**Hand-sensing flying robot toy**

**Who and why**
- For children from eight up who find a remote hard to master. An armoured robot figure hovers under helicopter rotors and climbs away from a palm or the floor.
- It is sold as a gift, so the figure must look solid and shiny.

**Volume and cost**
- 300,000 a year.
- Factory cost of no more than 5 euros, packed.

**Size and mass**
- No taller than 160 mm and no more than 180 mm across the rotors, to fit our gift box.
- 22 g ready to fly.

**Flight and power**
- 3.7 V supply, drawing no more than 2.3 W in a hover.
- At least 6 minutes a charge.
- Recharged within 45 minutes from a 5 V micro-USB B cable (socket mouth 6.9 x 1.85 mm).
- Reacts to a palm up to 250 mm below its feet.
- Steadies itself; the child has no controls in flight.

**Use and abuse**
- Indoors, in still air, up to 35 °C.
- Falls of 1.5 m onto a hard floor.
- A rotor caught by a hand or curtain while running must not wreck the drive.
- Toy safety to EN 71-1 and EN IEC 62115.

**How we make things**
- We mould small plastic parts and coat them in-house.
- On our presses, large thin shells need a general wall of at least 0.9 mm.
- Assembly is by hand at benches. Each toy is tested, but nobody can adjust it individually.

# The design

## What keeps 25 grams in the air

The pieces add up to an estimated 25 g, above the 22 g wanted, so I size the drive for 0.25 N.

- **Ideal hover power:** a 160 mm disc has 0.020 m². The air moves at √(0.25 / (2 × 1.2 × 0.020)) = 2.3 m/s, so 0.25 × 2.3 = 0.57 W. Small blades waste nearly half, so I allow 1.0 W at the rotors.
- **Rotor torque:** at 2,230 rpm (233 rad/s), 1.0 / 233 = 4.3 mN m for all blades together.
- **Worst case for the drive:** a caught rotor, which sees the motor's stall torque multiplied by the gearing.

## Stopping the figure from spinning

| Layout | At the brief's limits | Verdict |
|---|---|---|
| One rotor and a tail rotor | 4.3 mN m on a 100 mm boom needs 0.043 N, 17% of the weight, plus a second motor | Heavier, and a robot with a tail |
| Four rotors | Each is at most 75 mm across inside 180 mm, with 69% of the full disc, and they need four motors and a gyro | Too dear, and 20% more power |
| Two stacked rotors, two motors | Can steer its heading, for a second motor and driver | Too dear for a toy without controls |
| Two stacked rotors, one motor | An idler reverses one of them | Chosen |

The cost aim settles the last choice. The price is that nothing trims the heading, so the figure may turn slowly.

## One motor, two directions

The motor is a 7 x 16 mm coreless one: 50,000 rpm at 3.7 V, 1.2 ohm. A single gear stage of 11.85:1 from a 9-tooth pinion would need a 107-tooth wheel, 32 mm across at module 0.3. The torso is only about 21 mm deep there. Two stages fit: 9 to 32 teeth, then 9 to 30. The second 9-tooth pinion drives the inner shaft's gear directly, and the outer tube's gear through a 14-tooth idler. The gears are staggered in height so that each meets only its partners.

- **Hover:** 4.3 / (11.85 × 0.85) = 0.43 mN m at 26,400 rpm.
- **Climb:** 0.58 mN m at 31,000 rpm and about 0.9 A. At that current, with the full 3.7 V at its terminals, the motor could reach (3.7 − 0.9 × 1.2) / 3.7 × 50,000 = 35,000 rpm; cell and leads raise the 1.2 ohm to about 1.7 (3.7 V / 2.2 A stalled), which cuts that to 29,300. Rotors at 2,600 rpm lift about a third more than the weight; at 3.7 V they settle at about 2,530, where the motor needs a little less than 0.9 A, and lift nearly 30% more. The climb on a low cell has to be tested, and the motor or gearing changed if it is too weak.
- **Caught rotor:** Cell and leads hold the stalled motor to about 2.2 A and 1.5 mN m, which becomes about 15 mN m. On a 30-tooth gear that is 15.3 / 4.5 = 3.4 N, and the 9-tooth nylon pinion that drives it takes the same force. With all of it on one tooth's tip, and only the 1.2 mm in mesh to carry it, the pinion's root (0.44 mm thick, 0.72 below the tip) sees about 64 MPa. That is more than plain nylon bears damp. The rest of the pinion's length may share the load, and the controller stops the motor when its current rises. Neither is sure, so the compound gear is moulded in nylon with 30% glass, which bears about 100 MPa damp. A sudden catch adds the other rotor's momentum, so the gear has to be tested for that and for its wear on the acetal. By the same sum the outer gear's teeth (0.52 mm thick, 0.75 below the tip) see 47 MPa, about all that plain nylon bears damp. The acetal idler's (0.40 mm thick, 0.72 below the tip) see 76 MPa, more than the 65 or so that acetal bears. Both gears need wider meshes or a stronger plastic before they are tested with it.

The tube (2.1 mm, wall 0.2) runs in a bush and in the end of the frame's neck. The 1.2 mm shaft passes through it with 0.25 mm clear all round. Lift pulls both rotors up against the bush, and the frame passes it to the shells at two chest screws.

## Steady without electronics

A gyro and servos would add cost and mass. Instead each rotor has a weighted flybar that trails its blades by 45° and tilts the hub through two links. Flybars teeter ±12° and hubs flap ±5°, both against moulded stops. The rotors are 31.7 mm apart; with everything at its stops I estimate that 2 mm remain between them. Both rotors share the same hub plates and links.

Blades swing ±60° on their studs, so they give way to fingers and furniture. A blade folded right back at rest can touch its flybar's weight. It swings clear as the rotor starts.

## A shell as thin as the presses allow

Head, trunk and legs are two shells parted front and rear, with 0.9 mm walls. Limbs are sculpted, not jointed, which saves pieces and grams. The soles are open. Sixteen louvres in calves and heels let cool air in, and ten slits in the back let it out past the motor. Everything on the shells is shaped to leave the mould along one pull. One colour per piece avoids masks for trim.

| Pieces | Material | Process |
|---|---|---|
| Shells, arm halves, shoulder domes | ABS | Moulded, metallised; red lacquer except on the domes |
| Fists, palms, flybars, blades | PP | Moulded |
| Mast sleeve | PP | Cut from tube |
| Gear frame, hub plates, links | PA6 | Moulded |
| Motor mount, carriers, bush | Acetal | Moulded |
| Pinion, idler, inner gear | Acetal | Moulded |
| Compound gear | PA6 with 30% glass | Moulded |
| Outer gear | PA6 | Moulded |
| Inner shaft, gear pins | Stainless 304 | Cold headed; shaft also ground and drilled |
| Outer tube | Stainless 304 | Cut from drawn tube, slotted |
| Light sleeve | TPE | Moulded |
| Board | FR4 | Etched and soldered |

At 300,000 a year, moulds pay for nearly every shape. Acetal meets nylon in every gear mesh, as unlike plastics wear less on each other. ABS takes the metal coat and solvent cement; PP survives knocks on thin blades.

## Seeing a palm past shiny legs

An infrared emitter and a receiver look down between the legs. Bare, the emitter would light the metallised calves. A black sleeve narrows its beam: the bore opens from 0.8 to 1.2 mm over 4.8 mm, so light leaves within atan(1.0 / 4.8) = 12°. The sleeve ends 1.2 mm below the receiver's lens. The beam's edge still grazes the boots, 5.6 mm from the middle; whether that fools the receiver has to be tested.

## Cell, board and wires

The 75 mAh lithium cell hangs close to the mast line, 1.4 mm clear of the hot motor. Two chip thermistors on the board feel the cell through a soft pad that conducts heat, set in a window of the foam tape. The controller lands the toy by one of them. It is off when the switch is, so the charger reads the other and holds off charging. Both act 5 °C short of the cell's rating, as the motor warms its far face; whether that margin is enough has to be tested. The upright board behind the cell carries the charger, switch and micro-USB socket. Four wires, two from the cell and two from the motor, end in two keyed plugs. None crosses a moving joint.

Bought in: motor, cell, switch, sockets and plugs, emitter, receiver, thermistors, heat pad, cross pin, tape, sealing resin and screws.

## Putting it together, and opening it again

1. Build each rotor: carrier and blades into the lower hub plate, upper plate, screws, flybar, links.
2. Fit bush, idler, tube, lower rotor and shaft to the gear frame; grease, then close it with the motor mount.
3. Weld the palms to the fists, and cement each arm round its fist.
4. Screw the board into the rear shell; add tape, heat pad, cell, drive, plugs and arms; close with four screws.
5. Slide on the mast sleeve and upper rotor, and press in the cross pin.

The four rear screws give access to cell and motor again. Gear centres are moulded in, so nothing needs setting.

## Check against the brief

- **Solid and shiny:** met from the front; louvres show from behind and open soles from below, so I ask the buyer whether they may.
- **Height, 160 mm:** met, 144.6, or about 147 with the upper flybar tipped.
- **Rotors, 180 mm:** met, just under 160.
- **Mass, 22 g:** missed, about 25 by estimate. The 0.9 mm shells are the main reason. The presses allow nothing thinner, so I ask the buyer: a smaller figure, or 25 g?
- **3.7 V:** met, by a single 3.7 V cell.
- **2.3 W:** to be tested. The motor takes 2.8 V × 0.7 A = 2.0 W and the electronics 0.2; leads and switching bring the estimate to 2.3, with no margin.
- **6 minutes:** to be tested; 0.28 Wh / 2.3 W gives about 7, unless a thermistor lands it sooner in a warm room.
- **Charging in 45 minutes:** to be tested; 75 mAh at 150 mA takes 30, plus the taper at the end and any wait for the cell to cool.
- **Micro-USB B:** met, with a mouth of 6.9 x 1.85 mm.
- **Palm at 250 mm:** to be tested.
- **Steadies itself:** to be tested. The centre of mass lies an estimated 1 mm ahead of the mast, so some drift is likely, and weight must be shifted back until it hangs under the mast. If the figure turns too fast, the pitch of one rotor's blades must be corrected in their mould.
- **35 °C room:** to be tested, as the motor runs hot.
- **1.5 m fall:** missed, and the rest still to be tested. The shaft is the weak spot: its hub stands 19.4 mm above the last bearing. With yield near 1,000 MPa, 0.17 mm³ × 1,000 / 19.4 = 9 N sideways bends it. The fall brings 0.25 × 1.5 = 0.38 J, which 9 N needs 42 mm to absorb, so landing on the upper rotor bends the shaft. The shaft must be made stronger, and with it the lower carrier and tube that hold it, so that the plastic rotor on top gives way first and springs back; how much stronger, and at what weight, has to be worked out.
- **Caught rotor:** missed by estimate. The glass-filled pinion's teeth see 64 MPa of the 100 or so that they bear, before a sudden catch adds its share. The outer gear's are at their limit and the idler's beyond it, so both gears must be strengthened, and the drive then tested.
- **EN 71-1, EN IEC 62115:** to be tested.
- **Shell wall of 0.9 mm:** met; panel grooves thin it locally to 0.65.
- **Bench assembly, no adjustment:** met for the assembly, where nothing is set; whether every toy then hovers well enough is for the pilot run to show.
- **300,000 a year:** to be tested in a pilot run.
- **5 euros:** not costed; parts, coating, labour and packing have to be priced before release. One motor, shared hub parts, fixed limbs and single colours serve it.

## Open points

Not yet in the model that follows:

- Stronger shaft, lower carrier and tube: they hold up its release.
- Stronger idler and outer gear: so do these.
- Weight shifted back until it hangs under the mast.
- The figure's size, its louvres and its open soles: wait for the buyer's answers.

design.py (build123d, millimetres) builds the pieces and their assembly, and ends with product, the parts list, where each made piece names the folder of its shop programs. Its other words: bodies: what moves as one, the first standing still; joins: how the copies of a body hold; joints: a tree, each at 0 in the pose drawn; stops: copies that meet at the end of a range; loops: pins that close a linkage; couples: gears, screws, belts and cables; cables: drawn only; order: each copy with the way it comes from, and how far; show: about six seconds of the product at work; in_place: wound, tied or threaded where it sits; yearly: how many are made in a year; spec: the ratings, loads, sizes and flows of such a product; drives: what moves each axis; balances: it walks, flies, swims or balances. Part 1 of 3:

FILE: design.py
import math
from bisect import bisect
from functools import cache
from itertools import accumulate

from build123d import *


FRONT, REAR = -1, 1
UP = (Align.CENTER, Align.CENTER, Align.MIN)
DOWN = (Align.CENTER, Align.CENTER, Align.MAX)
DRAFT, FINE_DRAFT, STUD_DRAFT = 1, 0.6, 5

# ---------------------------------------------------------------- sizes: the figure
WALL, LIMB_WALL, DOME_WALL, FIST_WALL = 0.9, 1, 0.92, 0.7  # as thin as fills, for it has to fly; the soles are open
RELIEF, GROOVE_DEEP, GROOVE_WIDE = 0.4, 0.25, 0.5
BEAD_R, BEAD_H, BEAD_POINTS = 0.55, 0.2, 10  # round ridges, low enough to strip from the mould
BREAST_RELIEF, TRIM_RELIEF, FACE_RELIEF = 0.7, 0.6, 0.7
SKIN_LEAN, SKIN_POINTS, SKIN_STEP = 0.04, 16, 1.5  # draft at the parting, points across a section, step between sections

# Bodies on the centre line: z, half width, front, back
TORSO = ((47.5, 6, 5.5, 5, 2.6, 3), (48.5, 11, 9.6, 7, 2.8, 3), (50.3, 13.6, 13, 8, 2.9, 3), (53, 15.7, 15.4, 8.5, 2.9, 3),
         (58, 17.1, 15.6, 8.6, 3.1, 3), (62, 17.5, 14.9, 8.5, 3.3, 3), (66, 17, 13.2, 7.9, 3.2, 3), (69.5, 15.7, 9.8, 6.6, 3, 3),
         (73, 15, 6.3, 5.4, 2.8, 3), (75.3, 14.7, 3.4, 4.4, 2.8, 3), (76.4, 13.2, 1.2, 2, 2.8, 3))
HEAD = ((63.5, 5, 10, 4, 1.8, 2.5), (67, 7.4, 13.6, 5, 1.7, 2.5), (70, 8.3, 14, 5.8, 1.8, 3), (74, 8.5, 12.8, 6.3, 2.1, 3.4),
        (77, 8.3, 11.2, 6.2, 2.4, 3.4), (79.8, 7.4, 8.6, 5.4, 2.6, 2.8), (81.8, 5.2, 5.2, 4.2, 2.4, 2.4), (82.6, 2.4, 2.4, 2.4, 2, 2))
PELVIS = ((32.6, 2.8, 1.5, 3, 3, 3), (34.5, 3.9, 4.4, 7.1, 2.6, 3.8), (38, 5.6, 6.2, 7.9, 2.2, 4), (42, 7.5, 6.8, 8.1, 2.3, 4),
          (46, 9, 7.4, 8.1, 2.5, 4), (48.5, 9, 7.6, 8.1, 2.5, 4), (52.5, 8, 7, 8.1, 2.5, 4))
PACK = ((49, 9, 4, 5, 3, 4), (50.4, 13.4, 4, 10.6, 3, 4.5), (54, 15, 4, 12.3, 3, 4.5), (60, 13.6, 4, 10.8, 3, 4.5),
        (65, 12.4, 4, 9.4, 3, 4.5), (67, 10, 4, 7.6, 3, 4), (68.5, 7, 4, 4.5, 3, 3))
# Bodies of the left side: z, x from, x to, front, back, fullness of front and back. The heel reaches back so that it stands on a slope of 10 degrees
EAR = ((72.5, 6.5, 9, 2, 1, 2.4, 2.4), (75.5, 5.5, 10, 4, 2, 2.4, 2.4), (79, 4.5, 8.9, 4.2, 2.2, 2.4, 2.4), (81, 4.4, 7.4, 3, 1.6, 2.4, 2.4),
       (81.9, 4.4, 6, 1.2, 0.8, 2.4, 2.4))
HIP = ((32, 9.5, 13.8, 2, 2.5, 3, 3), (35.4, 7.2, 16, 4, 5.4, 2.6, 3.6), (40, 6.8, 15.6, 3.2, 6.2, 2.4, 4), (43.5, 7.4, 14.6, 2.2, 6.2, 2.4, 4.4),
       (44.8, 7.9, 13.8, 1.6, 4.9, 2.4, 4.2), (45.5, 9, 12.6, 1, 2, 2.4, 3))
THIGH = ((20, 10, 15.5, 4, 2, 2.6, 2.6), (25.5, 8.4, 16.2, 6.2, 2.8, 2.8, 2.8), (30, 7.6, 16.1, 5.9, 3.9, 2.8, 3.2), (34, 7.7, 15.5, 5, 4.3, 2.8, 3.2),
         (38.5, 8.6, 14, 2.6, 4, 2.8, 3))
CALF = ((9.5, 9, 18.5, 3.6, 7, 3, 3.6), (13, 7, 20, 5, 8.1, 3, 4.2), (18, 6, 20.4, 6.3, 8.2, 3, 4.2), (21.5, 6.6, 19.2, 6.4, 6.8, 3, 3.8),
        (24, 8, 17.4, 5.3, 4.4, 2.8, 3), (26.8, 10, 15, 3, 1.6, 2.8, 3))
BOOT = ((-1.5, 6.6, 21.8, 4, 11.4, 3, 3.4), (3, 5.6, 22.4, 6, 10.9, 3, 3.7), (8, 6, 22, 7.9, 9.8, 3.2, 4), (11.5, 6.9, 20.5, 6.4, 8.7, 3.2, 3.9),
        (13.3, 8, 19.2, 4.5, 7.2, 3, 3.4), (16, 10, 17, 2.5, 5, 2.8, 3))
HIP_JOINT_Z, HIP_JOINT_R, HIP_JOINT_REACH = 38.6, 3.4, 10
# Faceted blocks, symmetric about their own x: corners (x, y, z)
FOOT_X, FOOT = 13.7, ((2.8, -15.3, -1.5), (2.9, -15.4, 1), (2.6, -14.4, 2.9), (5.9, -11.8, -1.5), (5.6, -11.5, 2.4), (4.4, -7, 6.6),
                      (6.8, -3, -1.5), (6.5, -3, 4.8), (4.6, 1.5, 7.2), (7, 1.5, -1.5), (6.7, 1.5, 5))
INSTEP = ((2, -15.7, 1.4), (1.9, -14.7, 3.4), (2.8, -11.6, 5.1), (3.7, -6.5, 7.4), (3.9, -2, 7.6), (3, -2, 1))
KNEE_X, KNEE = 12.5, ((1.3, -7.7, 25.8), (1.9, -9.3, 22.8), (1, -7.3, 17.2), (3.3, -6.4, 23), (1.9, -2, 26.1), (3.5, -2, 23), (1.7, -2, 16.9))
TASSET_X, TASSET = 11.3, ((2.2, -5.7, 35.5), (2, -5, 39.5), (1.3, -2.9, 43.6), (3.8, -3, 35.4), (3.4, -2.4, 40.5), (3.9, 1.2, 35.2), (2.2, 1.2, 44.2))
# Raised armour and panel lines as seen from the front, left side: (x, z)
CHEST_TRIM = ((0, 65.4), (3.3, 67), (6.9, 70.1), (4.3, 65), (1.8, 62.4), (1.5, 60.8))
CHEST_BARS = (((1.4, 60.4), (1.4, 59)), ((1.4, 58.6), (1.4, 57.4)))
BREASTPLATE = ((2.3, 62), (2.1, 53.4), (9.5, 54.6), (13.4, 56.6), (15.8, 59), (15.8, 64.5), (13.8, 67.8), (11.7, 66.6), (10.6, 63.9), (6.8, 62.3))
COLLAR = ((5.4, 69.4), (8.6, 74.6), (9.6, 74.6), (7.4, 70.9))
CHEST_LINES = (((5.2, 65), (8.1, 66.4), (9.4, 68.8), (13.6, 69)), ((9.8, 69.7), (9.7, 72.5), (10.6, 75)), ((12, 69.7), (12, 72), (13, 74.2)),
               ((2.6, 52.4), (9.6, 53), (10.6, 50.6)), ((2.6, 51.4), (8.2, 51.8), (8.8, 50)), ((11.2, 53.6), (14.2, 55.6), (16.2, 58)))
DISC_AT, DISC_D, DISC_RIM, DISC_TURN, DISC_DEEP = (14.3, -13, 61.3), 6.6, 0.9, 42, 8
BUTTON_AT, BUTTON_R, BUTTON_L = (0, -16.6, 55.9), 1.15, 1.6
VISOR_RIB, CREST = ((1, 70.5), (1.2, 79.2)), ((1.4, 80.2), (1.5, 82.2))
JAW = ((0, 69.9), (2.1, 70.2), (4.1, 74.2), (6.3, 76.3), (7.6, 74.8), (7.4, 69), (4.5, 65), (0, 64.5))
BROW, TEMPLE = ((3.8, 79.7), (6.2, 79.3)), ((4.9, 81), (6.3, 79.3), (7.1, 77))
CHIN_LINES = (((0.5, 69.1), (2.8, 69.4), (4.6, 72.6), (6.4, 74.8)), ((0.5, 68.1), (3.1, 68.5)))
CHEVRONS = (((1.5, 42.1), (5.4, 47.2), (4, 47.2), (1.1, 43.3)), ((1, 44.7), (2.9, 47.2), (1.8, 47.2), (0.7, 45.7)))
BUCKLE = ((1.4, 41.3), (1.6, 39.3), (0.9, 36.6))
BELT_LINES = (((2.2, 41.7), (7.2, 45.6)), ((2.3, 40.2), (6, 42.4)))
PACK_LINES = (((11.4, 52), (12.4, 56), (10.8, 63.6)),)
THIGH_LINES = (((14.9, 27.6), (14.7, 34.6)), ((9.2, 27.6), (8.6, 34.6)))
SHIN_LINES = (((9.8, 20.5), (10.2, 16.2), (11.4, 14.8), (13.6, 14.8), (14.8, 16.2), (15.2, 20.5)), ((16.2, 21), (17.2, 13.4)), ((8.6, 21), (8.8, 13.4)))
BOOT_LINES = (((17.3, 12.6), (18.9, 7.8)), ((8.8, 12.6), (8.2, 7.8)))
INSTEP_LINES = (((12.5, 3.8), (12.9, 5.1)), ((13.9, 3.8), (14.3, 5.1)))
# Beads, left side: (x, y, z). The front one of each pair on calf and boot lies on the parting
CALF_SEAM_BEADS = (((19.2, 0, 21.4), (20.4, 0, 17.5), (20, 0, 13)), ((6.6, 0, 21.4), (6, 0, 17.5), (7, 0, 13)))
BOOT_SEAM_BEADS = (((20.7, 0, 11.2), (22.1, 0, 6.5), (22.2, 0, 0.8)), ((6.8, 0, 11.2), (5.9, 0, 6.5), (5.9, 0, 0.8)))
CALF_BEADS = (((19.3, 2, 21), (20.2, 3.4, 17.5), (19.8, 4.1, 13.2)), ((6.8, 2, 21), (6.3, 3.4, 17.5), (7.2, 4.1, 13.2)))
BOOT_BEADS = (((20.7, 2, 11), (22, 3.6, 6.5), (22, 4.8, 0.8)), ((6.9, 2, 11), (6.1, 3.6, 6.5), (6.1, 4.8, 0.8)))
ARCH_BEAD = ((6.2, -2, 0.8), (6.4, -4.4, 5), (8.6, -6.9, 7), (13.7, -7.9, 7.5), (18.7, -7, 7), (21.2, -4.4, 4.6), (21.6, -2, 0.8))
KNEE_BEAD = ((9.6, -5.4, 25.2), (10.8, -6.1, 26.5), (12.5, -6.2, 26.7), (14.2, -5.9, 26.5), (15.4, -4.8, 25.2))
FLANK_BEAD = ((11.6, -6.4, 49.8), (15.1, -6, 52.9), (16.7, -4, 57.2), (17.2, -2.8, 59.5))
KNEE_PIVOT_AT, KNEE_PIVOT_R = (16.5, -4.1, 21.9), 1.5

# The left arm, in its own frame: x outward, y to the rear, z from the floor
ARM_AT, ARM_TURN = (24.5, 2, 0), -12
UPPER_ARM = ((51.5, -1.5, 3, 2, 2.2, 2.5, 2.5), (54.2, -3.6, 4.7, 3.9, 3.8, 2.8, 2.8), (57.5, -5.3, 3.9, 5.2, 3.6, 2.8, 2.6), (62, -5.9, 1.8, 5.6, 3, 2.6, 2.4),
             (65, -5.9, 0, 4.8, 2.6, 2.4, 2.4), (67, -5, -2.4, 1.6, 1.4, 2.2, 2.2))
ELBOW = ((45.5, -2, 3.4, 2.8, 3, 2.6, 2.6), (50, -2.8, 4.4, 3.2, 4.2, 2.6, 2.6), (53.5, -2.8, 4.3, 3.2, 3.8, 2.6, 2.6), (57.5, -2.4, 2, 2.6, 2.6, 2.6, 2.6))
FOREARM = ((34.3, -3.4, 2.8, 1.2, 2, 3, 2.8), (35.2, -4.2, 3.5, 2.8, 3.6, 3.4, 2.8), (37.5, -4.5, 3.8, 5, 4.4, 3.3, 3), (42, -4.5, 4, 5.8, 4.8, 2.8, 3.4),
           (47, -4.2, 4.2, 4.8, 4.8, 2.8, 3.4), (49.5, -3.4, 4, 3.9, 4.3, 2.8, 3), (52, -1.5, 3, 2, 2.6, 2.6, 2.6))
GUARD = ((36.8, 1.5, 4, 1, 1.6, 3, 3), (38.5, 0, 5.6, 2.2, 3.7, 3.5, 3.5), (44, -0.5, 5.8, 3, 4.1, 4, 4), (49.5, 0, 5.7, 3.6, 4, 4, 4), (52.4, 1, 3.6, 1.5, 2.5, 3, 3))
GUARD_LINES = (((2.6, 49.2), (7, 49.2)), ((2.6, 39.4), (7, 39.4)))
GUARD_BEAD, FOREARM_LINE = ((5.4, -1.7, 48.4), (5.6, -1.6, 44.5), (5.5, -1.3, 40.2)), ((2.8, 38.4), (3.6, 39.6))
CUFF_X, CUFF_Z, CUFF_R, CUFF_RIM = -0.4, 37.5, 2.5, 1.2

# The left fist, in its own frame: the palm is y = 0, the back of the hand -y, the middle of the wrist at z = 0
FIST_LEAN, FIST_ROLL = 20, 4
WRIST_R, WRIST_OUT, WRIST_Y = CUFF_R - 0.05, 2.8, -3.3
HAND = ((-17.2, -1.6, 1.6, 1.2, 1.2, 2.5, 2.5), (-16, -3.8, 4, 2.8, 2.8, 2.6, 2.6), (-13, -4.8, 5.2, 4.4, 4.4, 2.8, 2.8), (-9, -5, 6.2, 5.6, 5.6, 3, 3),
        (-5, -4.4, 7.4, 6, 6, 3, 3), (-2.8, -3.6, 6.4, 5.6, 5.6, 2.8, 2.8), (-2, -2.4, 3.5, 3, 3, 2.6, 2.6))
THUMB = ((-12.6, -5.4, -3.6, 1, 1, 2.5, 2.5), (-11.2, -6.4, -2.5, 2.8, 2.8, 3, 3), (-7, -6.7, -2, 3.6, 3.6, 3, 3), (-4, -5.6, -1.5, 3.8, 3.8, 3, 3), (-2.4, -4, -1.5, 2, 2, 2.5, 2.5))
THUMB_LINES = tuple(((-8, z), (-2, z)) for z in (-9.8, -6.6, -4.2))
FINGERS, FINGER_W, FINGER_PITCH, FINGER_X, PHALANGES = 4, 1.6, 2.1, -2.7, ((-15.6, -13.2), (-12.6, -9.6))
FINGERTIPS, FINGERTIP_H = (-13.6, -11.2), 0.3  # curled into the palm
HAND_PLATES = (((-3, -9), (1.4, -9), (1.4, -3.4), (-2.2, -3.4)), ((2, -9), (5.6, -9), (6.3, -6.6), (2, -6.6)), ((2, -6), (6.6, -6), (5.8, -3.3), (2, -3.3)))

# The left shoulder dome, in its own frame: z its axis, x toward the horn, z = 0 the top of the rim band
DOME_AT, DOME_TILT = (0.1, -3, 67.4), 35
DOME_R, DOME_H, BAND_R, BAND_H = 9.6, 6.6, 9.9, 2.1
HORN = ((-9.7, -1, 1, 0.8, 0.8, 2.5, 2.5), (-8.6, -1.5, 1.3, 3.6, 3.6, 2.5, 2.5), (-5, -2.4, 2, 6.3, 6.3, 2.5, 2.5), (0, -3.4, 2.8, 7.5, 7.5, 2.6, 2.6),
        (6, -3.6, 4, 6.9, 6.9, 2.4, 2.4), (11, -1, 4.6, 5.3, 5.3, 2.2, 2.2), (16, 1.6, 5.3, 3.3, 3.3, 2.2, 2.2), (18.7, 3.2, 5.7, 2, 2, 2.2, 2.2),
        (19.5, 3.9, 5.3, 0.8, 0.8, 2, 2))
DOME_BEADS = (((0.5, 3.8, 6), (-3.7, 3.5, 5.5), (-6.4, 2.8, 4.5), (-8.6, 2.7, 2.2)), ((2.6, -4.5, 5.5), (-1, -4.3, 5.9), (-4.5, -3.7, 5.2), (-7.8, -3, 3.2)),
              ((2.6, -5.9, 4.9), (-1, -5.7, 5.3), (-4.5, -5.1, 4.6), (-7.4, -4.4, 2.9)))
HORN_BEAD = ((17, 4.5, 2.7), (14.6, 3.9, 3.7), (8.8, 2.5, 5.5), (3.1, 1.2, 7))
HORN_LUG_Y, HORN_LUG_END, HORN_LUG_LOW = 1.9, 12.4, -1.6  # under the horn, from the band

# ---------------------------------------------------------------- sizes: the rotors
NYLON_WALL, ACETAL_WALL, BOSS_WALL = 0.65, 0.8, 0.7
SNUG, LEAD_IN, LEAD_FLARE, STOP_GAP = 0.15, 0.3, 0.2, 0.02  # a locating fit, depth and width of a bore's lead-in, what a stop leaves
LOWER_Z, UPPER_Z = 94.3, 126  # planes of the blade roots
LOWER_TURN, UPPER_TURN, FLYBAR_TRAIL = 6, 45, 45  # each flybar runs so far behind its blades
BLADE_SWING, FLYBAR_TEETER, HUB_FLAP = 60, 12, 5  # with all at their stops the rotors still pass each other

HUB_L, HUB_ARM_W, HUB_CORNER = 31.8, 5, 1.8
HUB_MID_L, HUB_MID_END_W, HUB_MID_W = 14.4, 5.8, 8.4
HUB_GAP, HUB_BASE_T, HUB_CAP_T, HUB_RIM_H = 1.8, 0.7, NYLON_WALL, 0.65
HUB_EYE_L, HUB_EYE_W, HUB_EYE_R = 4.4, 4.6, 1.4
HUB_SCREW_X, HUB_BOSS_D = 6.5, 2.4
PIVOT_X, PIVOT_D, PIVOT_PLAY = 13, 2, 0.2
NOSE_W, NOSE_END = 0.8, 10.8  # the stop for a folding blade
BALL_Z, HUB_TOP = -HUB_GAP / 2, HUB_GAP / 2 + HUB_CAP_T
TRUNNION_D, TRUNNION_END, TRUNNION_PLAY = 1.2, 3.3, 0.2
SLOT_H = TRUNNION_D + (2 * TRUNNION_END - TRUNNION_D) * math.sin(math.radians(HUB_FLAP))  # the trunnions' greased slots let the hub flap
SLOT_FLOOR, TRUNNION_Z = HUB_GAP / 2 - SLOT_H, (HUB_GAP - SLOT_H) / 2
HUB_CORE_L, STUD_CHAMFER = 9.2, 0.25
BALL_D, BALL_NECK, BALL_NECK_L, BALL_OUT = 1.9, 1.2, 2.2, 5.9

BLADE_T, ROOT_T, ROOT_R, ROOT_RECESS_R, NECK_W = 0.7, 1.5, 2.6, 1.9, 4
# From the pivot: x, y of the crest, height of the crest, radius of the camber
BLADE_ROOT, BLADE_TIP = (5.6, 2.5, 2.4, 22.5), (68, 2, 2.6, 18.5)
BLADE_RISE_X, BLADE_RISE_LAG = 3.9, 0.6  # where the flat neck ends, and how much sooner its top rises
LEADING_EDGE = ((BLADE_RISE_X, NECK_W / 2), (5.8, 3.4), (63.5, 2.6))
TIP_CURVE = ((65.9, 0.2), (66.8, -5.5))
TRAILING_EDGE = ((13.2, -13.2), (7.6, -4.4), (BLADE_RISE_X, -NECK_W / 2))
BLADE_CORNER_R = (5, 1, 2.5, 5)  # the two corners of the tip, the heel and the throat of the trailing edge
BLADE_SPAN = (-15, -11, -7, -3, 1, 5)  # where the camber is laid out

FLYBAR_Z, FLYBAR_L, ROD_D = 9.6, 80.8, 1.6
WEIGHT_D, WEIGHT_H, WEIGHT_CROWN, WEIGHT_DRAFT = 8.6, 3.7, 0.9, 0.05
WEIGHT_CORE_D, WEIGHT_SKIN = 6.8, 0.75  # cored from below
RING_L, RING_W, RING_H, RING_WALL, RING_CHAMFER = 8.2, 6.4, 3, 0.9, 1.7
RING_LOBE_R, ROD_CONE_D, ROD_CONE_L, ROD_END = 2, 2.8, 2.2, 36.6
STOP_W = 1.2
TEETER_D, TEETER_END, TEETER_SHOULDER_D, TEETER_PLAY = 1.2, 2.7, 2.2, 0.15
TEETER_CHAMFER, RING_RAMP = 0.1, (0.55, 1.1)  # the ring is pushed straight on, and a ramp under each hole leads it over its pin
LOOP_W, LOOP_KNEE, LOOP_APEX, LOOP_TIP_R = 1.7, 5.2, 10.1, 1.3

LINK_L = FLYBAR_Z - BALL_Z
LINK_HEAD_D, LINK_IN, LINK_OUT, LINK_CHAMFER, LINK_BAR_W, LINK_BAR_T = 3.3, 0.75, 1.65, 0.45, 1.5, 1.1
SOCKET_D, SOCKET_MOUTH, SOCKET_FLARE = BALL_D + 0.06, BALL_D - 0.1, BALL_D + 0.2

CARRIER_D, CARRIER_FOOT_D, CARRIER_FOOT = 3.3, 3.6, -4.7  # the foot is widest at the trunnions, where its mould parts
BORE_RELIEF, SHAFT_SEAT_Z = 0.3, 1.4  # the carriers' bores are eased but for their seats
LOWER_CARRIER_TOP, UPPER_CARRIER_TOP = 12.3, 11.2
CROSS_PIN_Z, CROSS_PIN_D, CROSS_PIN_L, CROSS_PIN_MOUTH = 5.7, 0.5, 2.6, 1
SLEEVE_D, SLEEVE_BORE, SLEEVE_PLAY = 3, 1.4, 0.25
SLEEVE_Z = LOWER_Z + LOWER_CARRIER_TOP + SLEEVE_PLAY
SLEEVE_L = UPPER_Z + CARRIER_FOOT - SLEEVE_PLAY - SLEEVE_Z

# ---------------------------------------------------------------- sizes: the drive, with heights from the motor's front face
DRIVE_Z = 66.3
MODULE, PRESSURE_ANGLE = 0.3, 20
# Teeth: their number, their thickness on the pitch circle, tip and root diameter. With the centres 0.1 closer nothing binds, and with them 0.1 wider a pair is still in contact
PINION, WHEEL, SMALL_GEAR, IDLER, OUTPUT_GEAR = (9, 0.54, 3.5, 2.15), (32, 0.31, 9.95, 8.55), (9, 0.54, 3.5, 2.05), (14, 0.43, 4.9, 3.45), (30, 0.31, 9.4, 7.9)
PINION_TEETH, WHEEL_TEETH, SMALL_TEETH, IDLER_TEETH, OUTPUT_TEETH = (gear[0] for gear in (PINION, WHEEL, SMALL_GEAR, IDLER, OUTPUT_GEAR))
FACE, FACE_GAP, TOOTH_CHAMFER = 1.2, 0.6, 0.25
END_FLOAT, RUNNING, JOURNAL_PLAY = 0.15, 0.12, 0.08  # teeth, pins, bush, journals and thrust faces run in silicone grease
MOTOR_PRESS, TUBE_PRESS, COLLAR_PRESS, PINION_PRESS, KNURL_PRESS = 0.08, 0.06, 0.04, 0.02, 0.02  # a knurl is 0.1 over the size that is drawn
WHEEL_Z, WHEEL_HOLES, WHEEL_HOLE_D, WHEEL_HOLES_OUT = 1.2, 5, 1.5, 2.8
INNER_GEAR_Z = WHEEL_Z + FACE + FACE_GAP
IDLER_GAP, OUTER_GAP = 1, 0.8  # over teeth that they don't mesh with; lift and the end floats take up to 0.45 of it
IDLER_Z = INNER_GEAR_Z + FACE + IDLER_GAP
OUTER_GEAR_Z = IDLER_Z + FACE + OUTER_GAP
IDLER_L, COMPOUND_L = OUTER_GEAR_Z + FACE + 2 * END_FLOAT - IDLER_Z, IDLER_Z + FACE - WHEEL_Z
PINION_Z, PINION_FACE, PINION_CAP = 0.8, 2.4, 0.65  # its closed end stops on the motor's shaft
INNER_HUB_D, THRUST_D, OUTER_HUB_D, OUTER_HUB_UP = 3.4, 2.6, 3.7, 0.2
OUTER_HUB_Z, OUTER_HUB_TOP = IDLER_Z + END_FLOAT, OUTER_GEAR_Z + FACE + OUTER_HUB_UP
FIRST_CENTRES, OUTPUT_CENTRES = MODULE * (PINION_TEETH + WHEEL_TEETH) / 2, MODULE * (SMALL_TEETH + OUTPUT_TEETH) / 2
IDLER_CENTRES, IDLER_OUT = 3.6, 6.55  # from the compound gear, and from the mast. Moulds are tuned until all centres are within 0.02
MOTOR_OUT = 7.3
COMPOUND_ANGLE = math.degrees(math.acos((OUTPUT_CENTRES ** 2 + MOTOR_OUT ** 2 - FIRST_CENTRES ** 2) / (2 * OUTPUT_CENTRES * MOTOR_OUT))) - 90
IDLER_ANGLE = COMPOUND_ANGLE - math.degrees(math.acos((OUTPUT_CENTRES ** 2 + IDLER_OUT ** 2 - IDLER_CENTRES ** 2) / (2 * OUTPUT_CENTRES * IDLER_OUT)))
POST_OUT, POST_ANGLE = 6.3, 30
MAST_AT, MOTOR_AT = (0, 0), (0, -MOTOR_OUT)
COMPOUND_AT, IDLER_AT, *POSTS = ((r * math.cos(math.radians(a)), r * math.sin(math.radians(a)))
                                 for r, a in ((OUTPUT_CENTRES, COMPOUND_ANGLE), (IDLER_OUT, IDLER_ANGLE), (POST_OUT, POST_ANGLE), (-POST_OUT, POST_ANGLE)))
REDUCTION = WHEEL_TEETH / PINION_TEETH * OUTPUT_TEETH / SMALL_TEETH
PIN_D, PIN_HEAD_D, PIN_HEAD_H, PIN_CHAMFER, PIN_BOSS_D, PIN_SEAT = 1, 1.7, 0.4, 0.15, 2.5, 2.8  # each pin is pressed to the floor of its seat
IDLER_PIN_Z, COMPOUND_PIN_Z = IDLER_Z - END_FLOAT, WHEEL_Z + COMPOUND_L + END_FLOAT  # the faces that keep the gears on
IDLER_PIN_L, COMPOUND_PIN_L = (length + 2 * END_FLOAT + PIN_SEAT for length in (IDLER_L, COMPOUND_L))

FOOT_Z, KEEL_DEEP, KEEL_T, KEEL_L = -0.8, 1.9, 1.1, 9.8  # the floor of the shaft's foot bearing, and the rib that carries it to the posts
SHAFT_D, SHAFT_CHAMFER, SHAFT_Z, SHAFT_TOP = 1.2, 0.15, DRIVE_Z + FOOT_Z, UPPER_Z + 7.5
COLLAR_FLATS, COLLAR_D, COLLAR_H = 1.6, 2.1, 1  # a square headed on the shaft: the inner gear drives it, and holds it down against the lift
FLAT_DEEP, FLAT_L, FIT_PLAY, CROSS_HOLE = 0.25, 5, 0.04, 0.55  # the flat at its top drives the carrier, and lines up the cross pin's holes
TUBE_D, TUBE_WALL, TUBE_Z, TUBE_TOP = 2.1, 0.2, DRIVE_Z + OUTER_HUB_Z + NYLON_WALL, LOWER_Z  # 14 gauge, thin wall; the inner shaft runs clear of it, in the mount, the outer gear and the lower carrier
TUBE_SLOT_W, TUBE_SLOT_L, TUBE_CHAMFER, TUBE_KEY_PLAY = 1, 1.5, 0.1, 0.1  # across each end, for the keys in gear and carrier
KEY_TURN = 1.3  # of the outer gear's keys from its first tooth
BUSH_D, BUSH_BORE, BUSH_CHAMFER, BUSH_PRESS = 3.8, TUBE_D + 0.1, 0.15, 0.06  # the press closes the bore by 0.03
BUSH_SEAT, BUSH_PROUD = 1.6, 0.3  # its end stands below the deck, and takes the lift

DECK_Z = OUTER_HUB_TOP + END_FLOAT + BUSH_PROUD  # underside of the frame's deck
NECK_D, NECK_BORE, NECK_TOP = 4.2, 2.9, 83.2 - DRIVE_Z
BEARING_D, BEARING_H = 3.2, 3.1
POST_D, POST_SEAT_H, DECK_W, DECK_HUB_D = 2.2, 0.8, 2.4, 5.1
DECK_T, PILOT_PLAY = 0.9, 0.06
TAPER = 0.08  # the draft of the neck, its bore and the posts, over their length
MOTOR_SOCKET_L, MOTOR_LEAD_IN, PINION_HOLE_D = 3.6, 0.4, 3.9
EAR_T, EAR_D, EAR_KNEE = 0.7, 2.8, 8.2

# ---------------------------------------------------------------- sizes: bought parts and the board
MOTOR_D, MOTOR_L, MOTOR_SHAFT, MOTOR_SHAFT_L, MOTOR_NOSE = 7, 16, 0.8, 4, 2.5
MOTOR_CORNER, MOTOR_NOSE_H, MOTOR_RIM, MOTOR_RECESS, MOTOR_END_CAP = 0.4, 0.5, 0.5, 0.4, 2
MOTOR_PLAY = 0.06
SHELL_SCREW, SMALL_SCREW, HUB_SCREW = (1, 4), (1, 3.5), (1.2, 3.5)  # thread-forming pan heads: diameter, length
SCREW_HEAD, SCREW_CROWN, SCREW_RIM, SCREW_HEAD_H = 1.9, 1.3, 0.48, 0.83  # as shares of the diameter
PILOT, CLEAR = 0.8, 0.15  # pilot hole as a share of the screw, clearance over it
CELL_L, CELL_H, CELL_T, CELL_CORNER, CELL_Z = 17, 14, 5.5, 1.4, 56.7
TAPE_H, TAPE_T = 11, 2  # under the cell's whole flat face; the board's clipped pins and a screw's head sink into it
BOARD_Y, BOARD_T, BOARD_Z = 5.1, 0.6, 51.2  # its front face, and the lower edge of its wide part
BOARD_W, BOARD_H, TONGUE_W, TONGUE_TIP_W, TONGUE_L, TONGUE_TAPER = 23, 13.4, 10.4, 6, 14.6, 8
BOARD_THROAT, BOARD_TOP_CORNER, BOARD_EAR_OUT, BOARD_EAR_H = 1, 1.5, 13.5, 1.2
# Places on the board, seen from behind: u to the right from the middle, v up from the lower edge of its wide part
USB_AT, SWITCH_AT, BOARD_SCREW_AT = (5.9, 2.3), (-6.2, 2.3), (12.1, 3.6)
BOARD_SCREWS = (BOARD_SCREW_AT, (-BOARD_SCREW_AT[0], BOARD_SCREW_AT[1]), (-0.3, USB_AT[1]))  # socket and switch each stand between two
RECEIVER_AT, RECEIVER_PITCH, EMITTER_AT, EMITTER_PITCH = (0, -13.2), 1.7, (0, -9.4), 2.54
CELL_PLUG_AT, MOTOR_PLUG_AT = (-3, -4), (3, -4)  # on the front face, between their two pins; plus is the left one
THERMISTORS_AT, THERMISTOR_PITCH, THERMISTOR = (0, 8), 1.8, (0.8, 1.6, 0.8)  # two chips on the front face, behind the cell
HEAT_PAD_W, HEAT_PAD_H = 4, 3  # as thick as the tape, in a window of it
WIRE_D, LEAD_HOLE, LEAD_W, LEAD_CLIPPED = 0.6, 0.8, 0.45, 0.6
HEADER_L, HEADER_W, HEADER_H, HEADER_WALL, HEADER_FLOOR, HEADER_OFF = 4.25, 3.2, 4.2, 0.45, 1.2, 0.45  # wire-to-board connector of 1.25 pitch, upright; its body is off its pins
HEADER_PITCH, HEADER_PIN, HEADER_HOLE, PLUG_TOP, PLUG_KEY_W, PLUG_GRIP = 1.25, 0.32, 0.5, 5.7, 1.6, 0.03
BOARD_SCREW_HOLE = SMALL_SCREW[0] + 0.2
USB_W, USB_H, USB_L = 7.5, 2.45, 6.6  # micro-USB B receptacle, mouth 6.9 x 1.85
USB_WALL, USB_MOUTH_L, USB_CHAMFER, USB_TONGUE, USB_PIN_D, USB_LEG = 0.3, 3.5, 0.9, (5, 0.6, 2.7), 0.3, (0.3, 0.7)
USB_PINS = ((-1.3, 0.22), (-0.65, -0.78), (0, 0.22), (0.65, -0.78), (1.3, 0.22))
USB_PIN_HOLE, USB_LEG_X, USB_LEG_HOLE = 0.44, 3.575, 1.35
SWITCH_L, SWITCH_W, SWITCH_H, SWITCH_PITCH, SWITCH_HOLE = 8.5, 3.7, 3.5, 2.5, 0.9
SWITCH_FRAME_T, SWITCH_FOOT, SWITCH_WELL, SWITCH_PIN = 0.2, 0.8, 1, (0.6, 0.4)
LEVER_L, LEVER_W, LEVER_T, SWITCH_TRAVEL = 5, 2, 1.5, 2
RECEIVER_W, RECEIVER_L, RECEIVER_T, RECEIVER_LENS = 4.8, 4.2, 2.4, 1.4
RECEIVER_OFF, RECEIVER_BACK, LENS_FLAT = 0.4, 0.6, 0.3  # from the board to its body, from its leads to its back
EMITTER_D, EMITTER_L, EMITTER_Y, EMITTER_Z = 3, 5.2, -2.5, 43.6  # z: its back
EMITTER_RISE, EMITTER_KNEE = 1.2, 2.3  # its leads pass over the sleeve's rim, and slant down under the plugs
LIGHT_SLEEVE_D, LIGHT_SLEEVE_BORE, LIGHT_SLEEVE_SEAT = 4, 2.8, 0.6  # stretched over the emitter, whose lens stops on its floor
SNOUT_D, SNOUT_L, SNOUT_THROAT, SNOUT_MOUTH = 3.4, 4.8, 0.8, 1.2  # its narrow, matt bore keeps the beam off the shiny legs, and ends below the receiver's lens
SEAL_T = 0.8  # black resin shuts its upper end round the leads
LIGHT_SLEEVE_L = SNOUT_L + EMITTER_L + SEAL_T

# ---------------------------------------------------------------- sizes: inside the shells
DEEP, PAST = 14, 1  # along the pull: beyond any wall, and beyond the parting
CHEST_SCREW, KNEE_SCREW = (10.8, 70.8), (12.2, 28)
BOSS_D, PILOT_DEEP, WELL_D, WELL_FLOOR, TIP_ROOM = 2.3, 7, 2.1, 0.9, 0.6
SPIGOT_D, SPIGOT_L = 2.1, 0.5  # on the knee bosses; they line the shells up
SHELL_SCREWS = [(hand * x, y + WELL_FLOOR, z) for (x, z), y in ((CHEST_SCREW, 0), (KNEE_SCREW, SPIGOT_L)) for hand in (1, -1)]
BOARD_POST_D, BOARD_PILOT_DEEP, NECK_PLAY = 2.2, 4.6, 0.2
SENSOR_WINDOW_W, SENSOR_WINDOW_Y, SENSOR_WINDOW_Z = 4.2, (4.7, 4.2), (31, 37)
WINDOW_Y, WINDOW_R, USB_PLAY, LEVER_PLAY = 7.2, 0.5, 0.4, 1
# Louvres, left side: the middle of the lowest slit, its length and width, their pitch and number, and the y at which the cavity's blades shut off
BACK_LOUVRES = (((5.6, 58.8), 8, 1, 2.2, 3, 7), ((4.2, 68.2), 6, 1, 2.2, 2, 3))  # warm air and the lamps' light leave by these
LEG_LOUVRES = (((13.3, 14.6), 9.6, 1.7, 2.7, 3, 4), ((12.8, 22.7), 6.4, 1.5, 2.7, 1, 2), ((13.9, 2.2), 11.8, 1.7, 2.7, 4, 4))  # in calf and heel: cool air comes in, and they keep it light enough to fly
GLUE_GAP = 0.06
PEG_WALL = 1.06  # of what a knock on a limb goes through: the pegs, the forearm's back and its bulkhead
KEY_END, KEY_ROOT, KEY_Z, KEY_H, KEY_DEEP = -10, -6.1, 62, 7, 4.5  # the arm's peg in the shoulder, a channel
SHELF_X, SHELF_T, SHELF_LEDGE = 14, 1, 0.3  # the two ribs that it is cemented between
TAB_X, TAB_W, TAB_T, TAB_END = -3.6, 5.2, 3.6, -4.6  # the dome's peg in the arm, a box
# The fist's tongue lies in a slot of the forearm's bulkhead, and hooks over the rear half of it. From the middle of the cuff: (y, z)
BULKHEAD_TOP, SLOT_Y, WRIST_W, WRIST_STEM, WRIST_PLAY = 5.4, -2.4, 3, 3.2, 0.06
WRIST_TONGUE = ((WRIST_Y, -2.9), (-WRIST_PLAY, -2.9), (-WRIST_PLAY, BULKHEAD_TOP + WRIST_PLAY), (1.2, BULKHEAD_TOP + WRIST_PLAY), (1.2, 6.9), (-1, 6.9),
                (SLOT_Y, BULKHEAD_TOP), (SLOT_Y, BULKHEAD_TOP - PEG_WALL - 2 * WRIST_PLAY), (-4.3, 3.2), (-4.3, 0))
HEEL_WALL = 1.3  # under the wrist
WRIST_CORE_D, WRIST_CORE_DEEP = 2.8, 3.9
ELBOW_PIN_AT, ELBOW_PIN_D, ELBOW_PIN_L, ELBOW_BOSS_D = (0.7, 52), 1.1, 1.4, 2.1


# ---------------------------------------------------------------- sculpting
def fan(first, last, steps):
    return [(math.cos(a), math.sin(a)) for a in (first + (last - first) * k / steps for k in range(steps + 1))]


NORMALS, RAYS = fan(SKIN_LEAN, math.pi - SKIN_LEAN, 80), fan(0, math.pi, 160)


def eased(rows, step=0.05):
    """Rows at every step of height, on curves that pass through the given ones and never overshoot them."""
    runs = [math.hypot(b[0] - a[0], max(abs(v - u) for u, v in zip(a[1:4], b[1:4]))) for a, b in zip(rows, rows[1:])]
    rates = [[(v - u) / h for u, v in zip(a, b)] for a, b, h in zip(rows, rows[1:], runs)]
    slopes = [rates[0], *([2 * p * q / (p + q) if p * q > 0 else 0 for p, q in zip(a, b)] for a, b in zip(rates, rates[1:])), rates[-1]]
    fine = [[(1 + 2 * t) * (1 - t) ** 2 * a + t * (1 - t) ** 2 * h * p + t * t * (3 - 2 * t) * b + t * t * (t - 1) * h * q
             for a, b, p, q in zip(rows[k], rows[k + 1], slopes[k], slopes[k + 1])] for k, h in enumerate(runs) for t in (i / 40 for i in range(40))]
    fine.append(rows[-1])
    heights = [r[0] for r in fine]
    return [between(fine, heights, heights[0] + k * step) for k in range(round((heights[-1] - heights[0]) / step) + 1)]


def between(items, marks, mark):
    """The item that lies at mark, between its two neighbours."""
    k = min(max(bisect(marks, mark), 1), len(marks) - 1)
    t = (mark - marks[k - 1]) / (marks[k] - marks[k - 1])
    return [a + (b - a) * t for a, b in zip(items[k - 1], items[k])]


def reach(rows, k, way, wall):
    """How far section k reaches along way (cos, sin) once a wall has come off the body all round; a negative wall is put on."""
    def full(row):
        _, x0, x1, depth, n = row
        q = n / (n - 1)
        return (x0 + x1) / 2 * way[0] + (((x1 - x0) / 2 * abs(way[0])) ** q + (depth * max(way[1] - SKIN_LEAN * abs(way[0]), 0)) ** q) ** (1 / q)
    span = int(abs(wall) / (rows[1][0] - rows[0][0]))
    near = [(full(r), math.sqrt(max(wall ** 2 - (r[0] - rows[k][0]) ** 2, 0))) for r in rows[max(k - span, 0):k + span + 1]]
    return min(h - off for h, off in near) if wall > 0 else max(h + off for h, off in near)


def section(rows, k, wall, side, past):
    """The half outline of section k, with its draft, running on past the parting."""
    far = [reach(rows, k, way, wall) for way in NORMALS]
    middle = (far[0] - far[-1]) / 2
    scaled = [(c / (h - middle * c), s / (h - middle * c)) for (c, s), h in zip(NORMALS, far)]
    radii = [1 / max([a * c + b * s for a, b in scaled]) for c, s in RAYS]
    fine = [(middle + r * c, r * s) for (c, s), r in zip(RAYS, radii)]
    fine = [(fine[0][0] + past * SKIN_LEAN, -past), *fine, (fine[-1][0] - past * SKIN_LEAN, -past)]
    run = [0, *accumulate(math.dist(a, b) for a, b in zip(fine, fine[1:]))]
    points = [Vector(x, side * y, rows[k][0]) for x, y in (between(fine, run, run[-1] * i / SKIN_POINTS) for i in range(SKIN_POINTS + 1))]
    ends = [Vector(-SKIN_LEAN, side * way, 0).normalized() * (run[-1] / SKIN_POINTS) for way in (1, -1)]
    return Wire([Edge.make_spline(points, ends, parameters=list(range(SKIN_POINTS + 1)), scale=False), Edge.make_line(points[-1], points[0])])


@cache
def body(rows, side, wall=0.0):
    """The front or rear half of a smooth body, lofted up through its rows; a fullness of 2 is an ellipse, 4 nearly square.
    With a wall, the room inside it; with a negative one, the face of its armour."""
    past = 0.6 + rows[0][0] / 100 + wall / 4
    rows = [r if len(r) == 7 else (r[0], -r[1], *r[1:]) for r in rows]
    rows = eased([(*r[:3], r[3 + (side > 0)], r[5 + (side > 0)]) for r in rows])
    sizes = {k: [r[0], *(reach(rows, k, way, wall) for way in ((1, 0), (-1, 0), (0, 1)))] for k, r in enumerate(rows) if min(r[0] - rows[0][0], rows[-1][0] - r[0]) >= wall}
    kept = [k for k, (_, right, left, depth) in sizes.items() if right + left > 1.2 and depth > 0.6]
    run = [0, *accumulate(math.hypot(sizes[b][0] - sizes[a][0], max(abs(u - v) for u, v in zip(sizes[a][1:], sizes[b][1:]))) for a, b in zip(kept, kept[1:]))]
    count = max(round(run[-1] / SKIN_STEP), 10)
    stations = sorted({kept[min(bisect(run, run[-1] * i / count - 1e-6), len(kept) - 1)] for i in range(count + 1)})
    return Solid.make_loft([section(rows, k, wall, side, past) for k in stations])


def facets(corners, wall=0.0):
    """A faceted block through its corners, or the room inside it."""
    block = ConvexPolyhedron(corners, mode=Mode.PRIVATE).solid()
    for face in block.faces() if wall else []:
        block = block.split(Plane(face).offset(-wall), Keep.BOTTOM)
    return block


def both(points, x=0.0):
    """Points and their mirror images about x."""
    return [(x + p[0], *p[1:]) for p in points] + [(x - p[0], *p[1:]) for p in points[::-1] if p[0]]


def sides(*outlines):
    """Each outline, and its twin on the other side."""
    return [[(hand * x, *rest) for x, *rest in outline] for outline in outlines for hand in (1, -1)]


def strip(line, width=GROOVE_WIDE):
    """The outline of a panel line."""
    points = [Vector(p) for p in line]
    across = [Vector((a - b).Y, (b - a).X).normalized() for a, b in zip(points, points[1:])]
    mitres = [(a + b) * (width / 2 / (1 + a.dot(b))) for a, b in zip([across[0], *across], [*across, across[-1]])]
    return [((p + m).X, (p + m).Y) for p, m in zip(points, mitres)] + [((p - m).X, (p - m).Y) for p, m in zip(points, mitres)][::-1]


def inset(outline, by):
    """An outline drawn in all round."""
    face = Face(Wire.make_polygon(outline))
    return [(v.X, v.Y) for v in (e @ 0 for e in face.outer_wire().offset_2d(-by, Kind.INTERSECTION).order_edges())]


def prisms(outlines, side):
    """Outlines (x, z) drawn along the pull of a shell."""
    with BuildPart() as drawn:
        add([Solid.extrude(Face(Wire.make_polygon([(x, side * 0.3, z) for x, z in outline])), (0, side * 20, 0)) for outline in outlines])
    return drawn.part


def bead(shape, guide):
    """A round ridge on the largest curved face of a shape, along the guide points."""
    skin = shape.faces().filter_by(GeomType.PLANE, reverse=True).sort_by(SortBy.AREA)[-1]
    line = Edge.make_spline([Vector(p) for p in guide])
    on_skin = [skin.closest_points(line @ (k / BEAD_POINTS))[0] for k in range(BEAD_POINTS + 1)]
    path = Edge.make_spline([p + skin.normal_at(p) * (BEAD_H - BEAD_R) for p in on_skin])
    with BuildPart() as ridge:
        with BuildSketch(Plane(path @ 0, -skin.normal_at(on_skin[0]), path % 0)):
            Circle(BEAD_R)
        sweep(path=path)
    return ridge.part


def sculpted(rows, side, plates=(), lines=(), relief=RELIEF, plate_lines=(), beads=()):
    """A half body with its beads and raised armour, and the panel lines on both."""
    with BuildPart() as half:
        add(body(rows, side))
        if beads:
            add([bead(body(rows, side), guide) for guide in beads])
        if plates:
            add(prisms(plates, side) & body(rows, side, -relief))
        for grooves, floor in ((lines, GROOVE_DEEP), (plate_lines, GROOVE_DEEP - relief)):
            if grooves:
                add(prisms([strip(line) for line in grooves], side) - body(rows, side, floor), mode=Mode.SUBTRACT)
    return half.part


def pad(width, height, y0, y1, at, corner=0.0, draft=DRAFT):
    """A block along y about (x, z), of that width and height at y0 and widening toward y1."""
    grow = abs(y1 - y0) * math.tan(math.radians(draft))
    with BuildPart() as block:
        for y, more in ((y0, 0), (y1, grow)):
            with BuildSketch(Plane.XZ.offset(-y)), Locations(at):
                RectangleRounded(width + 2 * more, height + 2 * more, corner + more) if corner else Rectangle(width + 2 * more, height + 2 * more)
        loft(ruled=True)
    return block.part


def post(d, y0, y1, at, draft=DRAFT):
    """A round post along y, d across at y0 and widening toward y1."""
    length = abs(y1 - y0)
    frame = Plane((at[0], y0, at[1]), z_dir=(0, y1 - y0, 0))
    return Solid.make_cone(d / 2, d / 2 + length * math.tan(math.radians(draft)), length, frame) if draft else Solid.make_cylinder(d / 2, length, frame)


def twin(place):
    """Where the mirrored piece sits on the other side."""
    p = Plane(place)
    return Plane((-p.origin.X, p.origin.Y, p.origin.Z), (p.x_dir.X, -p.x_dir.Y, -p.x_dir.Z), (-p.z_dir.X, p.z_dir.Y, p.z_dir.Z)).location


# ---------------------------------------------------------------- the skin of the figure
ARM = Location(ARM_AT, (0, 0, ARM_TURN))
CUFF = Location((CUFF_X, 0, CUFF_Z), (0, -FIST_ROLL, 0))
FIST_IN_ARM = CUFF * Pos(-WRIST_OUT, WRIST_Y, 0) * Rot(-FIST_LEAN, 0, 90)
DOME_IN_ARM = Pos(DOME_AT) * Rot(0, -DOME_TILT, 0) * Plane((0, 0, 0), (0, 0, 1), (1, 0, 0)).location
HORN_IN_DOME = Plane((0, 0, 0), (0, 1, 0), (1, 0, 0)).location


def sole(side):
    """The plane of the soles, with its draft; the feet are open below."""
    return Plane((0, 0, 0), (1, 0, 0), (0, -side * math.sin(math.radians(FINE_DRAFT)), math.cos(math.radians(FINE_DRAFT))))


def chest_disc(wall=0.0):
    """The disc with its sunk face, or with a wall the room behind it."""
    face = Plane(DISC_AT, z_dir=(math.sin(math.radians(DISC_TURN)), -math.cos(math.radians(DISC_TURN)), 0))
    across = math.cos(math.radians(DISC_TURN))
    with BuildPart() as disc:
        for back in (wall / across + GROOVE_DEEP if wall else 0, DISC_DEEP):
            with BuildSketch(Plane(face.origin + Vector(0, back, 0), face.x_dir, face.z_dir)):
                Circle(DISC_D / 2 - wall / across + back * math.tan(math.radians(DRAFT)))
        loft(ruled=True)
        if not wall:
            with BuildSketch(face):
                Circle(DISC_D / 2 - DISC_RIM)
            extrude(amount=GROOVE_DEEP, dir=(0, 1, 0), mode=Mode.SUBTRACT)
    return disc.part


def chest_button():
    with BuildPart() as button:
        add(post(2 * BUTTON_R, BUTTON_AT[1], BUTTON_AT[1] + BUTTON_L, BUTTON_AT[::2], STUD_DRAFT))
        fillet(button.edges().group_by(Axis.Y)[0], BUTTON_R / 2)
    return button.part

@cache
def figure(side):
    """The outside of head, trunk and legs, to a little past the parting."""
    with BuildPart() as leg:
        if side == FRONT:
            add([body(HIP, side), sculpted(THIGH, side, lines=THIGH_LINES, beads=[KNEE_BEAD]), sculpted(CALF, side, lines=SHIN_LINES, beads=CALF_SEAM_BEADS),
                 sculpted(BOOT, side, lines=BOOT_LINES, beads=[ARCH_BEAD, *BOOT_SEAM_BEADS])])
            instep = facets(both(INSTEP, FOOT_X)) - (prisms([strip(line) for line in INSTEP_LINES], side) - facets(both(INSTEP, FOOT_X), GROOVE_DEEP))
            add([facets(both(FOOT, FOOT_X)), instep, facets(both(KNEE, KNEE_X)), facets(both(TASSET, TASSET_X))])
            add(post(2 * KNEE_PIVOT_R, KNEE_PIVOT_AT[1], -1, KNEE_PIVOT_AT[::2], STUD_DRAFT))
        else:
            add([body(HIP, side), body(THIGH, side), sculpted(CALF, side, beads=CALF_SEAM_BEADS + CALF_BEADS), sculpted(BOOT, side, beads=BOOT_SEAM_BEADS + BOOT_BEADS)])
        split(bisect_by=sole(side))
    with BuildPart() as whole:
        if side == FRONT:
            add(sculpted(TORSO, side, [both(CHEST_TRIM), *map(both, CHEST_BARS), *sides(COLLAR)], sides(*CHEST_LINES), TRIM_RELIEF, beads=sides(FLANK_BEAD)))
            add(prisms(sides(BREASTPLATE), side) & body(TORSO, side, -BREAST_RELIEF))
            add([chest_disc(), chest_disc().mirror(Plane.YZ), chest_button()])
            add([sculpted(HEAD, side, [both(VISOR_RIB), both(CREST), both(JAW)], [both(BROW[::-1])[::-1], *sides(TEMPLE)], FACE_RELIEF, sides(*CHIN_LINES)),
                 sculpted(PELVIS, side, [*map(both, CHEVRONS), both(BUCKLE)], sides(*BELT_LINES))])
        else:
            add([body(TORSO, side), body(HEAD, side), body(PELVIS, side), sculpted(PACK, side, lines=sides(*PACK_LINES))])
        add([body(EAR, side), body(EAR, side).mirror(Plane.YZ), hip_joint(0), leg.part, leg.part.mirror(Plane.YZ)])
    return whole.part


def hip_joint(wall):
    return Solid.make_cylinder(HIP_JOINT_R - wall, 2 * HIP_JOINT_REACH, Plane((-HIP_JOINT_REACH, 0, HIP_JOINT_Z), (0, 1, 1), (1, 0, 0)))


@cache
def figure_room(side):
    """The room inside the figure, less the bosses that stand in it."""
    with BuildPart() as leg:
        add([body(rows, side, WALL) for rows in (HIP, THIGH, CALF, BOOT)])
        if side == FRONT:
            add([facets(both(FOOT, FOOT_X), WALL), facets(both(INSTEP, FOOT_X), WALL), facets(both(KNEE, KNEE_X), WALL), facets(both(TASSET, TASSET_X), WALL)])
    with BuildPart() as room:
        add([body(rows, side, WALL) for rows in (TORSO, HEAD, PELVIS)])
        if side == FRONT:
            add(prisms(sides(inset(BREASTPLATE, WALL)), side) & body(TORSO, side, WALL - BREAST_RELIEF))
            add(prisms([inset(both(JAW), WALL)], side) & body(HEAD, side, WALL - FACE_RELIEF))
            add([chest_disc(WALL), chest_disc(WALL).mirror(Plane.YZ)])
        else:
            add(body(PACK, side, WALL))
        add([body(EAR, side, WALL), body(EAR, side, WALL).mirror(Plane.YZ), hip_joint(WALL), leg.part, leg.part.mirror(Plane.YZ)])
        add(bosses(side), mode=Mode.SUBTRACT)
    return room.part


def on_board(u, v):
    """A place on the board as (x, z)."""
    return -u, BOARD_Z + v


def screw_pilot(x, z):
    """It is cored right down to the wall, so that the boss leaves no sink."""
    return post(PILOT * SHELL_SCREW[0] - 1.5 * TAPER, -PILOT_DEEP, 2 * PAST, (x, z), FINE_DRAFT)


def bosses(side):
    """In front, the bosses that the screws bite in; behind, their wells, the ribs for the arms, and the board's three posts."""
    if side == FRONT:
        return [post(BOSS_D, -EAR_T if z == CHEST_SCREW[1] else 0, -DEEP, (x, z), FINE_DRAFT) - screw_pilot(x, z) for x, _, z in SHELL_SCREWS]
    back = BOARD_Y + BOARD_T
    shelves = [(SHELF_X + DEEP / 2, KEY_Z + way * (KEY_H / 2 - SHELF_LEDGE + SHELF_T / 2)) for way in (1, -1)]
    return [*(post(WELL_D + 2 * WALL, 0, DEEP, (x, z)) for x, _, z in SHELL_SCREWS), *(pad(DEEP, SHELF_T, 0, DEEP, at, draft=FINE_DRAFT) for at in both(shelves)),
            *(post(BOARD_POST_D, back, DEEP, at, FINE_DRAFT) - post(PILOT * SMALL_SCREW[0] - TAPER / 2, back + BOARD_PILOT_DEEP, BOARD_Y, at, FINE_DRAFT)
              for at in (on_board(*place) for place in BOARD_SCREWS))]


def shell_notches(side):
    """Openings in the rim, which the core forms: for the mast and the sensor, and behind for the arms' pegs and the spigots."""
    low, high = SENSOR_WINDOW_Z
    notches = [Solid.make_cylinder((NECK_D + NECK_PLAY) / 2, NECK_D, Plane((0, 0, HEAD[-1][0] - NECK_D * 3 / 4), (0, -side, 0))),
               pad(SENSOR_WINDOW_W, high - low, side * SENSOR_WINDOW_Y[side > 0], -side * PAST, (0, (low + high) / 2), draft=FINE_DRAFT)]
    if side == REAR:
        end = KEY_END - 2 * GLUE_GAP
        key = ARM * pad(KEY_ROOT - end, KEY_H + GLUE_GAP, GLUE_GAP, -KEY_DEEP, ((KEY_ROOT + end) / 2, KEY_Z), draft=FINE_DRAFT)
        notches += [key, key.mirror(Plane.YZ), *(post(SPIGOT_D + RUNNING, SPIGOT_L, -PAST, at, 2 * STUD_DRAFT) for at in both([KNEE_SCREW]))]
    return notches


def shell_windows(side):
    """Openings in the back, which the cavity forms: screw wells, socket, switch, louvres."""
    if side == FRONT:
        return []
    return [*(post(WELL_D, y, DEEP, (x, z)) + post(SHELL_SCREW[0] + CLEAR, y - 2 * PAST, y + PAST, (x, z), 0) for x, y, z in SHELL_SCREWS),
            pad(USB_W + USB_PLAY, USB_H + USB_PLAY, WINDOW_Y, DEEP, on_board(*USB_AT), WINDOW_R),
            pad(LEVER_W + SWITCH_TRAVEL + LEVER_PLAY, LEVER_T + LEVER_PLAY, WINDOW_Y, DEEP, on_board(*SWITCH_AT), WINDOW_R),
            *(pad(length, width, y, DEEP, (x, z + k * pitch), WINDOW_R / 2)
              for at, length, width, pitch, count, y in BACK_LOUVRES + LEG_LOUVRES for x, z in both([at]) for k in range(count))]


def shell_pins(side):
    """The spigots, which stand out past the parting."""
    return [post(SPIGOT_D, SPIGOT_L, -SPIGOT_L, (x, z), STUD_DRAFT) - screw_pilot(x, z) for x, _, z in SHELL_SCREWS[2:]] if side == FRONT else []


def hollow_half(side, outside, room, openings, pins=()):
    with BuildPart() as half:
        add(outside)
        add(room, mode=Mode.SUBTRACT)
        if openings:
            add(openings, mode=Mode.SUBTRACT)
        split(bisect_by=Plane.XZ, keep=Keep.TOP if side == FRONT else Keep.BOTTOM)
        if pins:
            add(pins)
    return half.part


def shell(side):
    return hollow_half(side, figure(side), figure_room(side), [*shell_notches(side), *shell_windows(side)], shell_pins(side))


def make_front_shell():
    return shell(FRONT)


def make_rear_shell():
    return shell(REAR)


@cache
def arm(side):
    """The outside of the left arm, to a little past its parting."""
    cuff = [(CUFF_X + (CUFF_R + CUFF_RIM) * c, CUFF_Z + (CUFF_R + CUFF_RIM) * s) for c, s in fan(math.radians(40), math.radians(140), 6)]
    with BuildPart() as whole:
        add([body(UPPER_ARM, side), body(ELBOW, side), sculpted(GUARD, side, lines=GUARD_LINES, beads=[GUARD_BEAD] if side == FRONT else []),
             sculpted(FOREARM, side, lines=[cuff, FOREARM_LINE] if side == FRONT else [])])
        if side == FRONT:
            add(arm_key())
    return whole.part


def arm_key():
    """The peg that lies in the rear shell's notch, flush with its rim."""
    root = KEY_ROOT + 2 * LIMB_WALL
    with BuildPart() as key:
        add(pad(root - KEY_END, KEY_H - RUNNING, -KEY_DEEP, PAST / 3, ((root + KEY_END) / 2, KEY_Z), draft=FINE_DRAFT))
        split(bisect_by=behind_rim(GLUE_GAP), keep=Keep.BOTTOM)
    return key.part


def behind_rim(by):
    """A plane behind the shells' parting, in the arm's frame."""
    return Plane(ARM.inverse() * Plane.XZ.offset(-by).location)
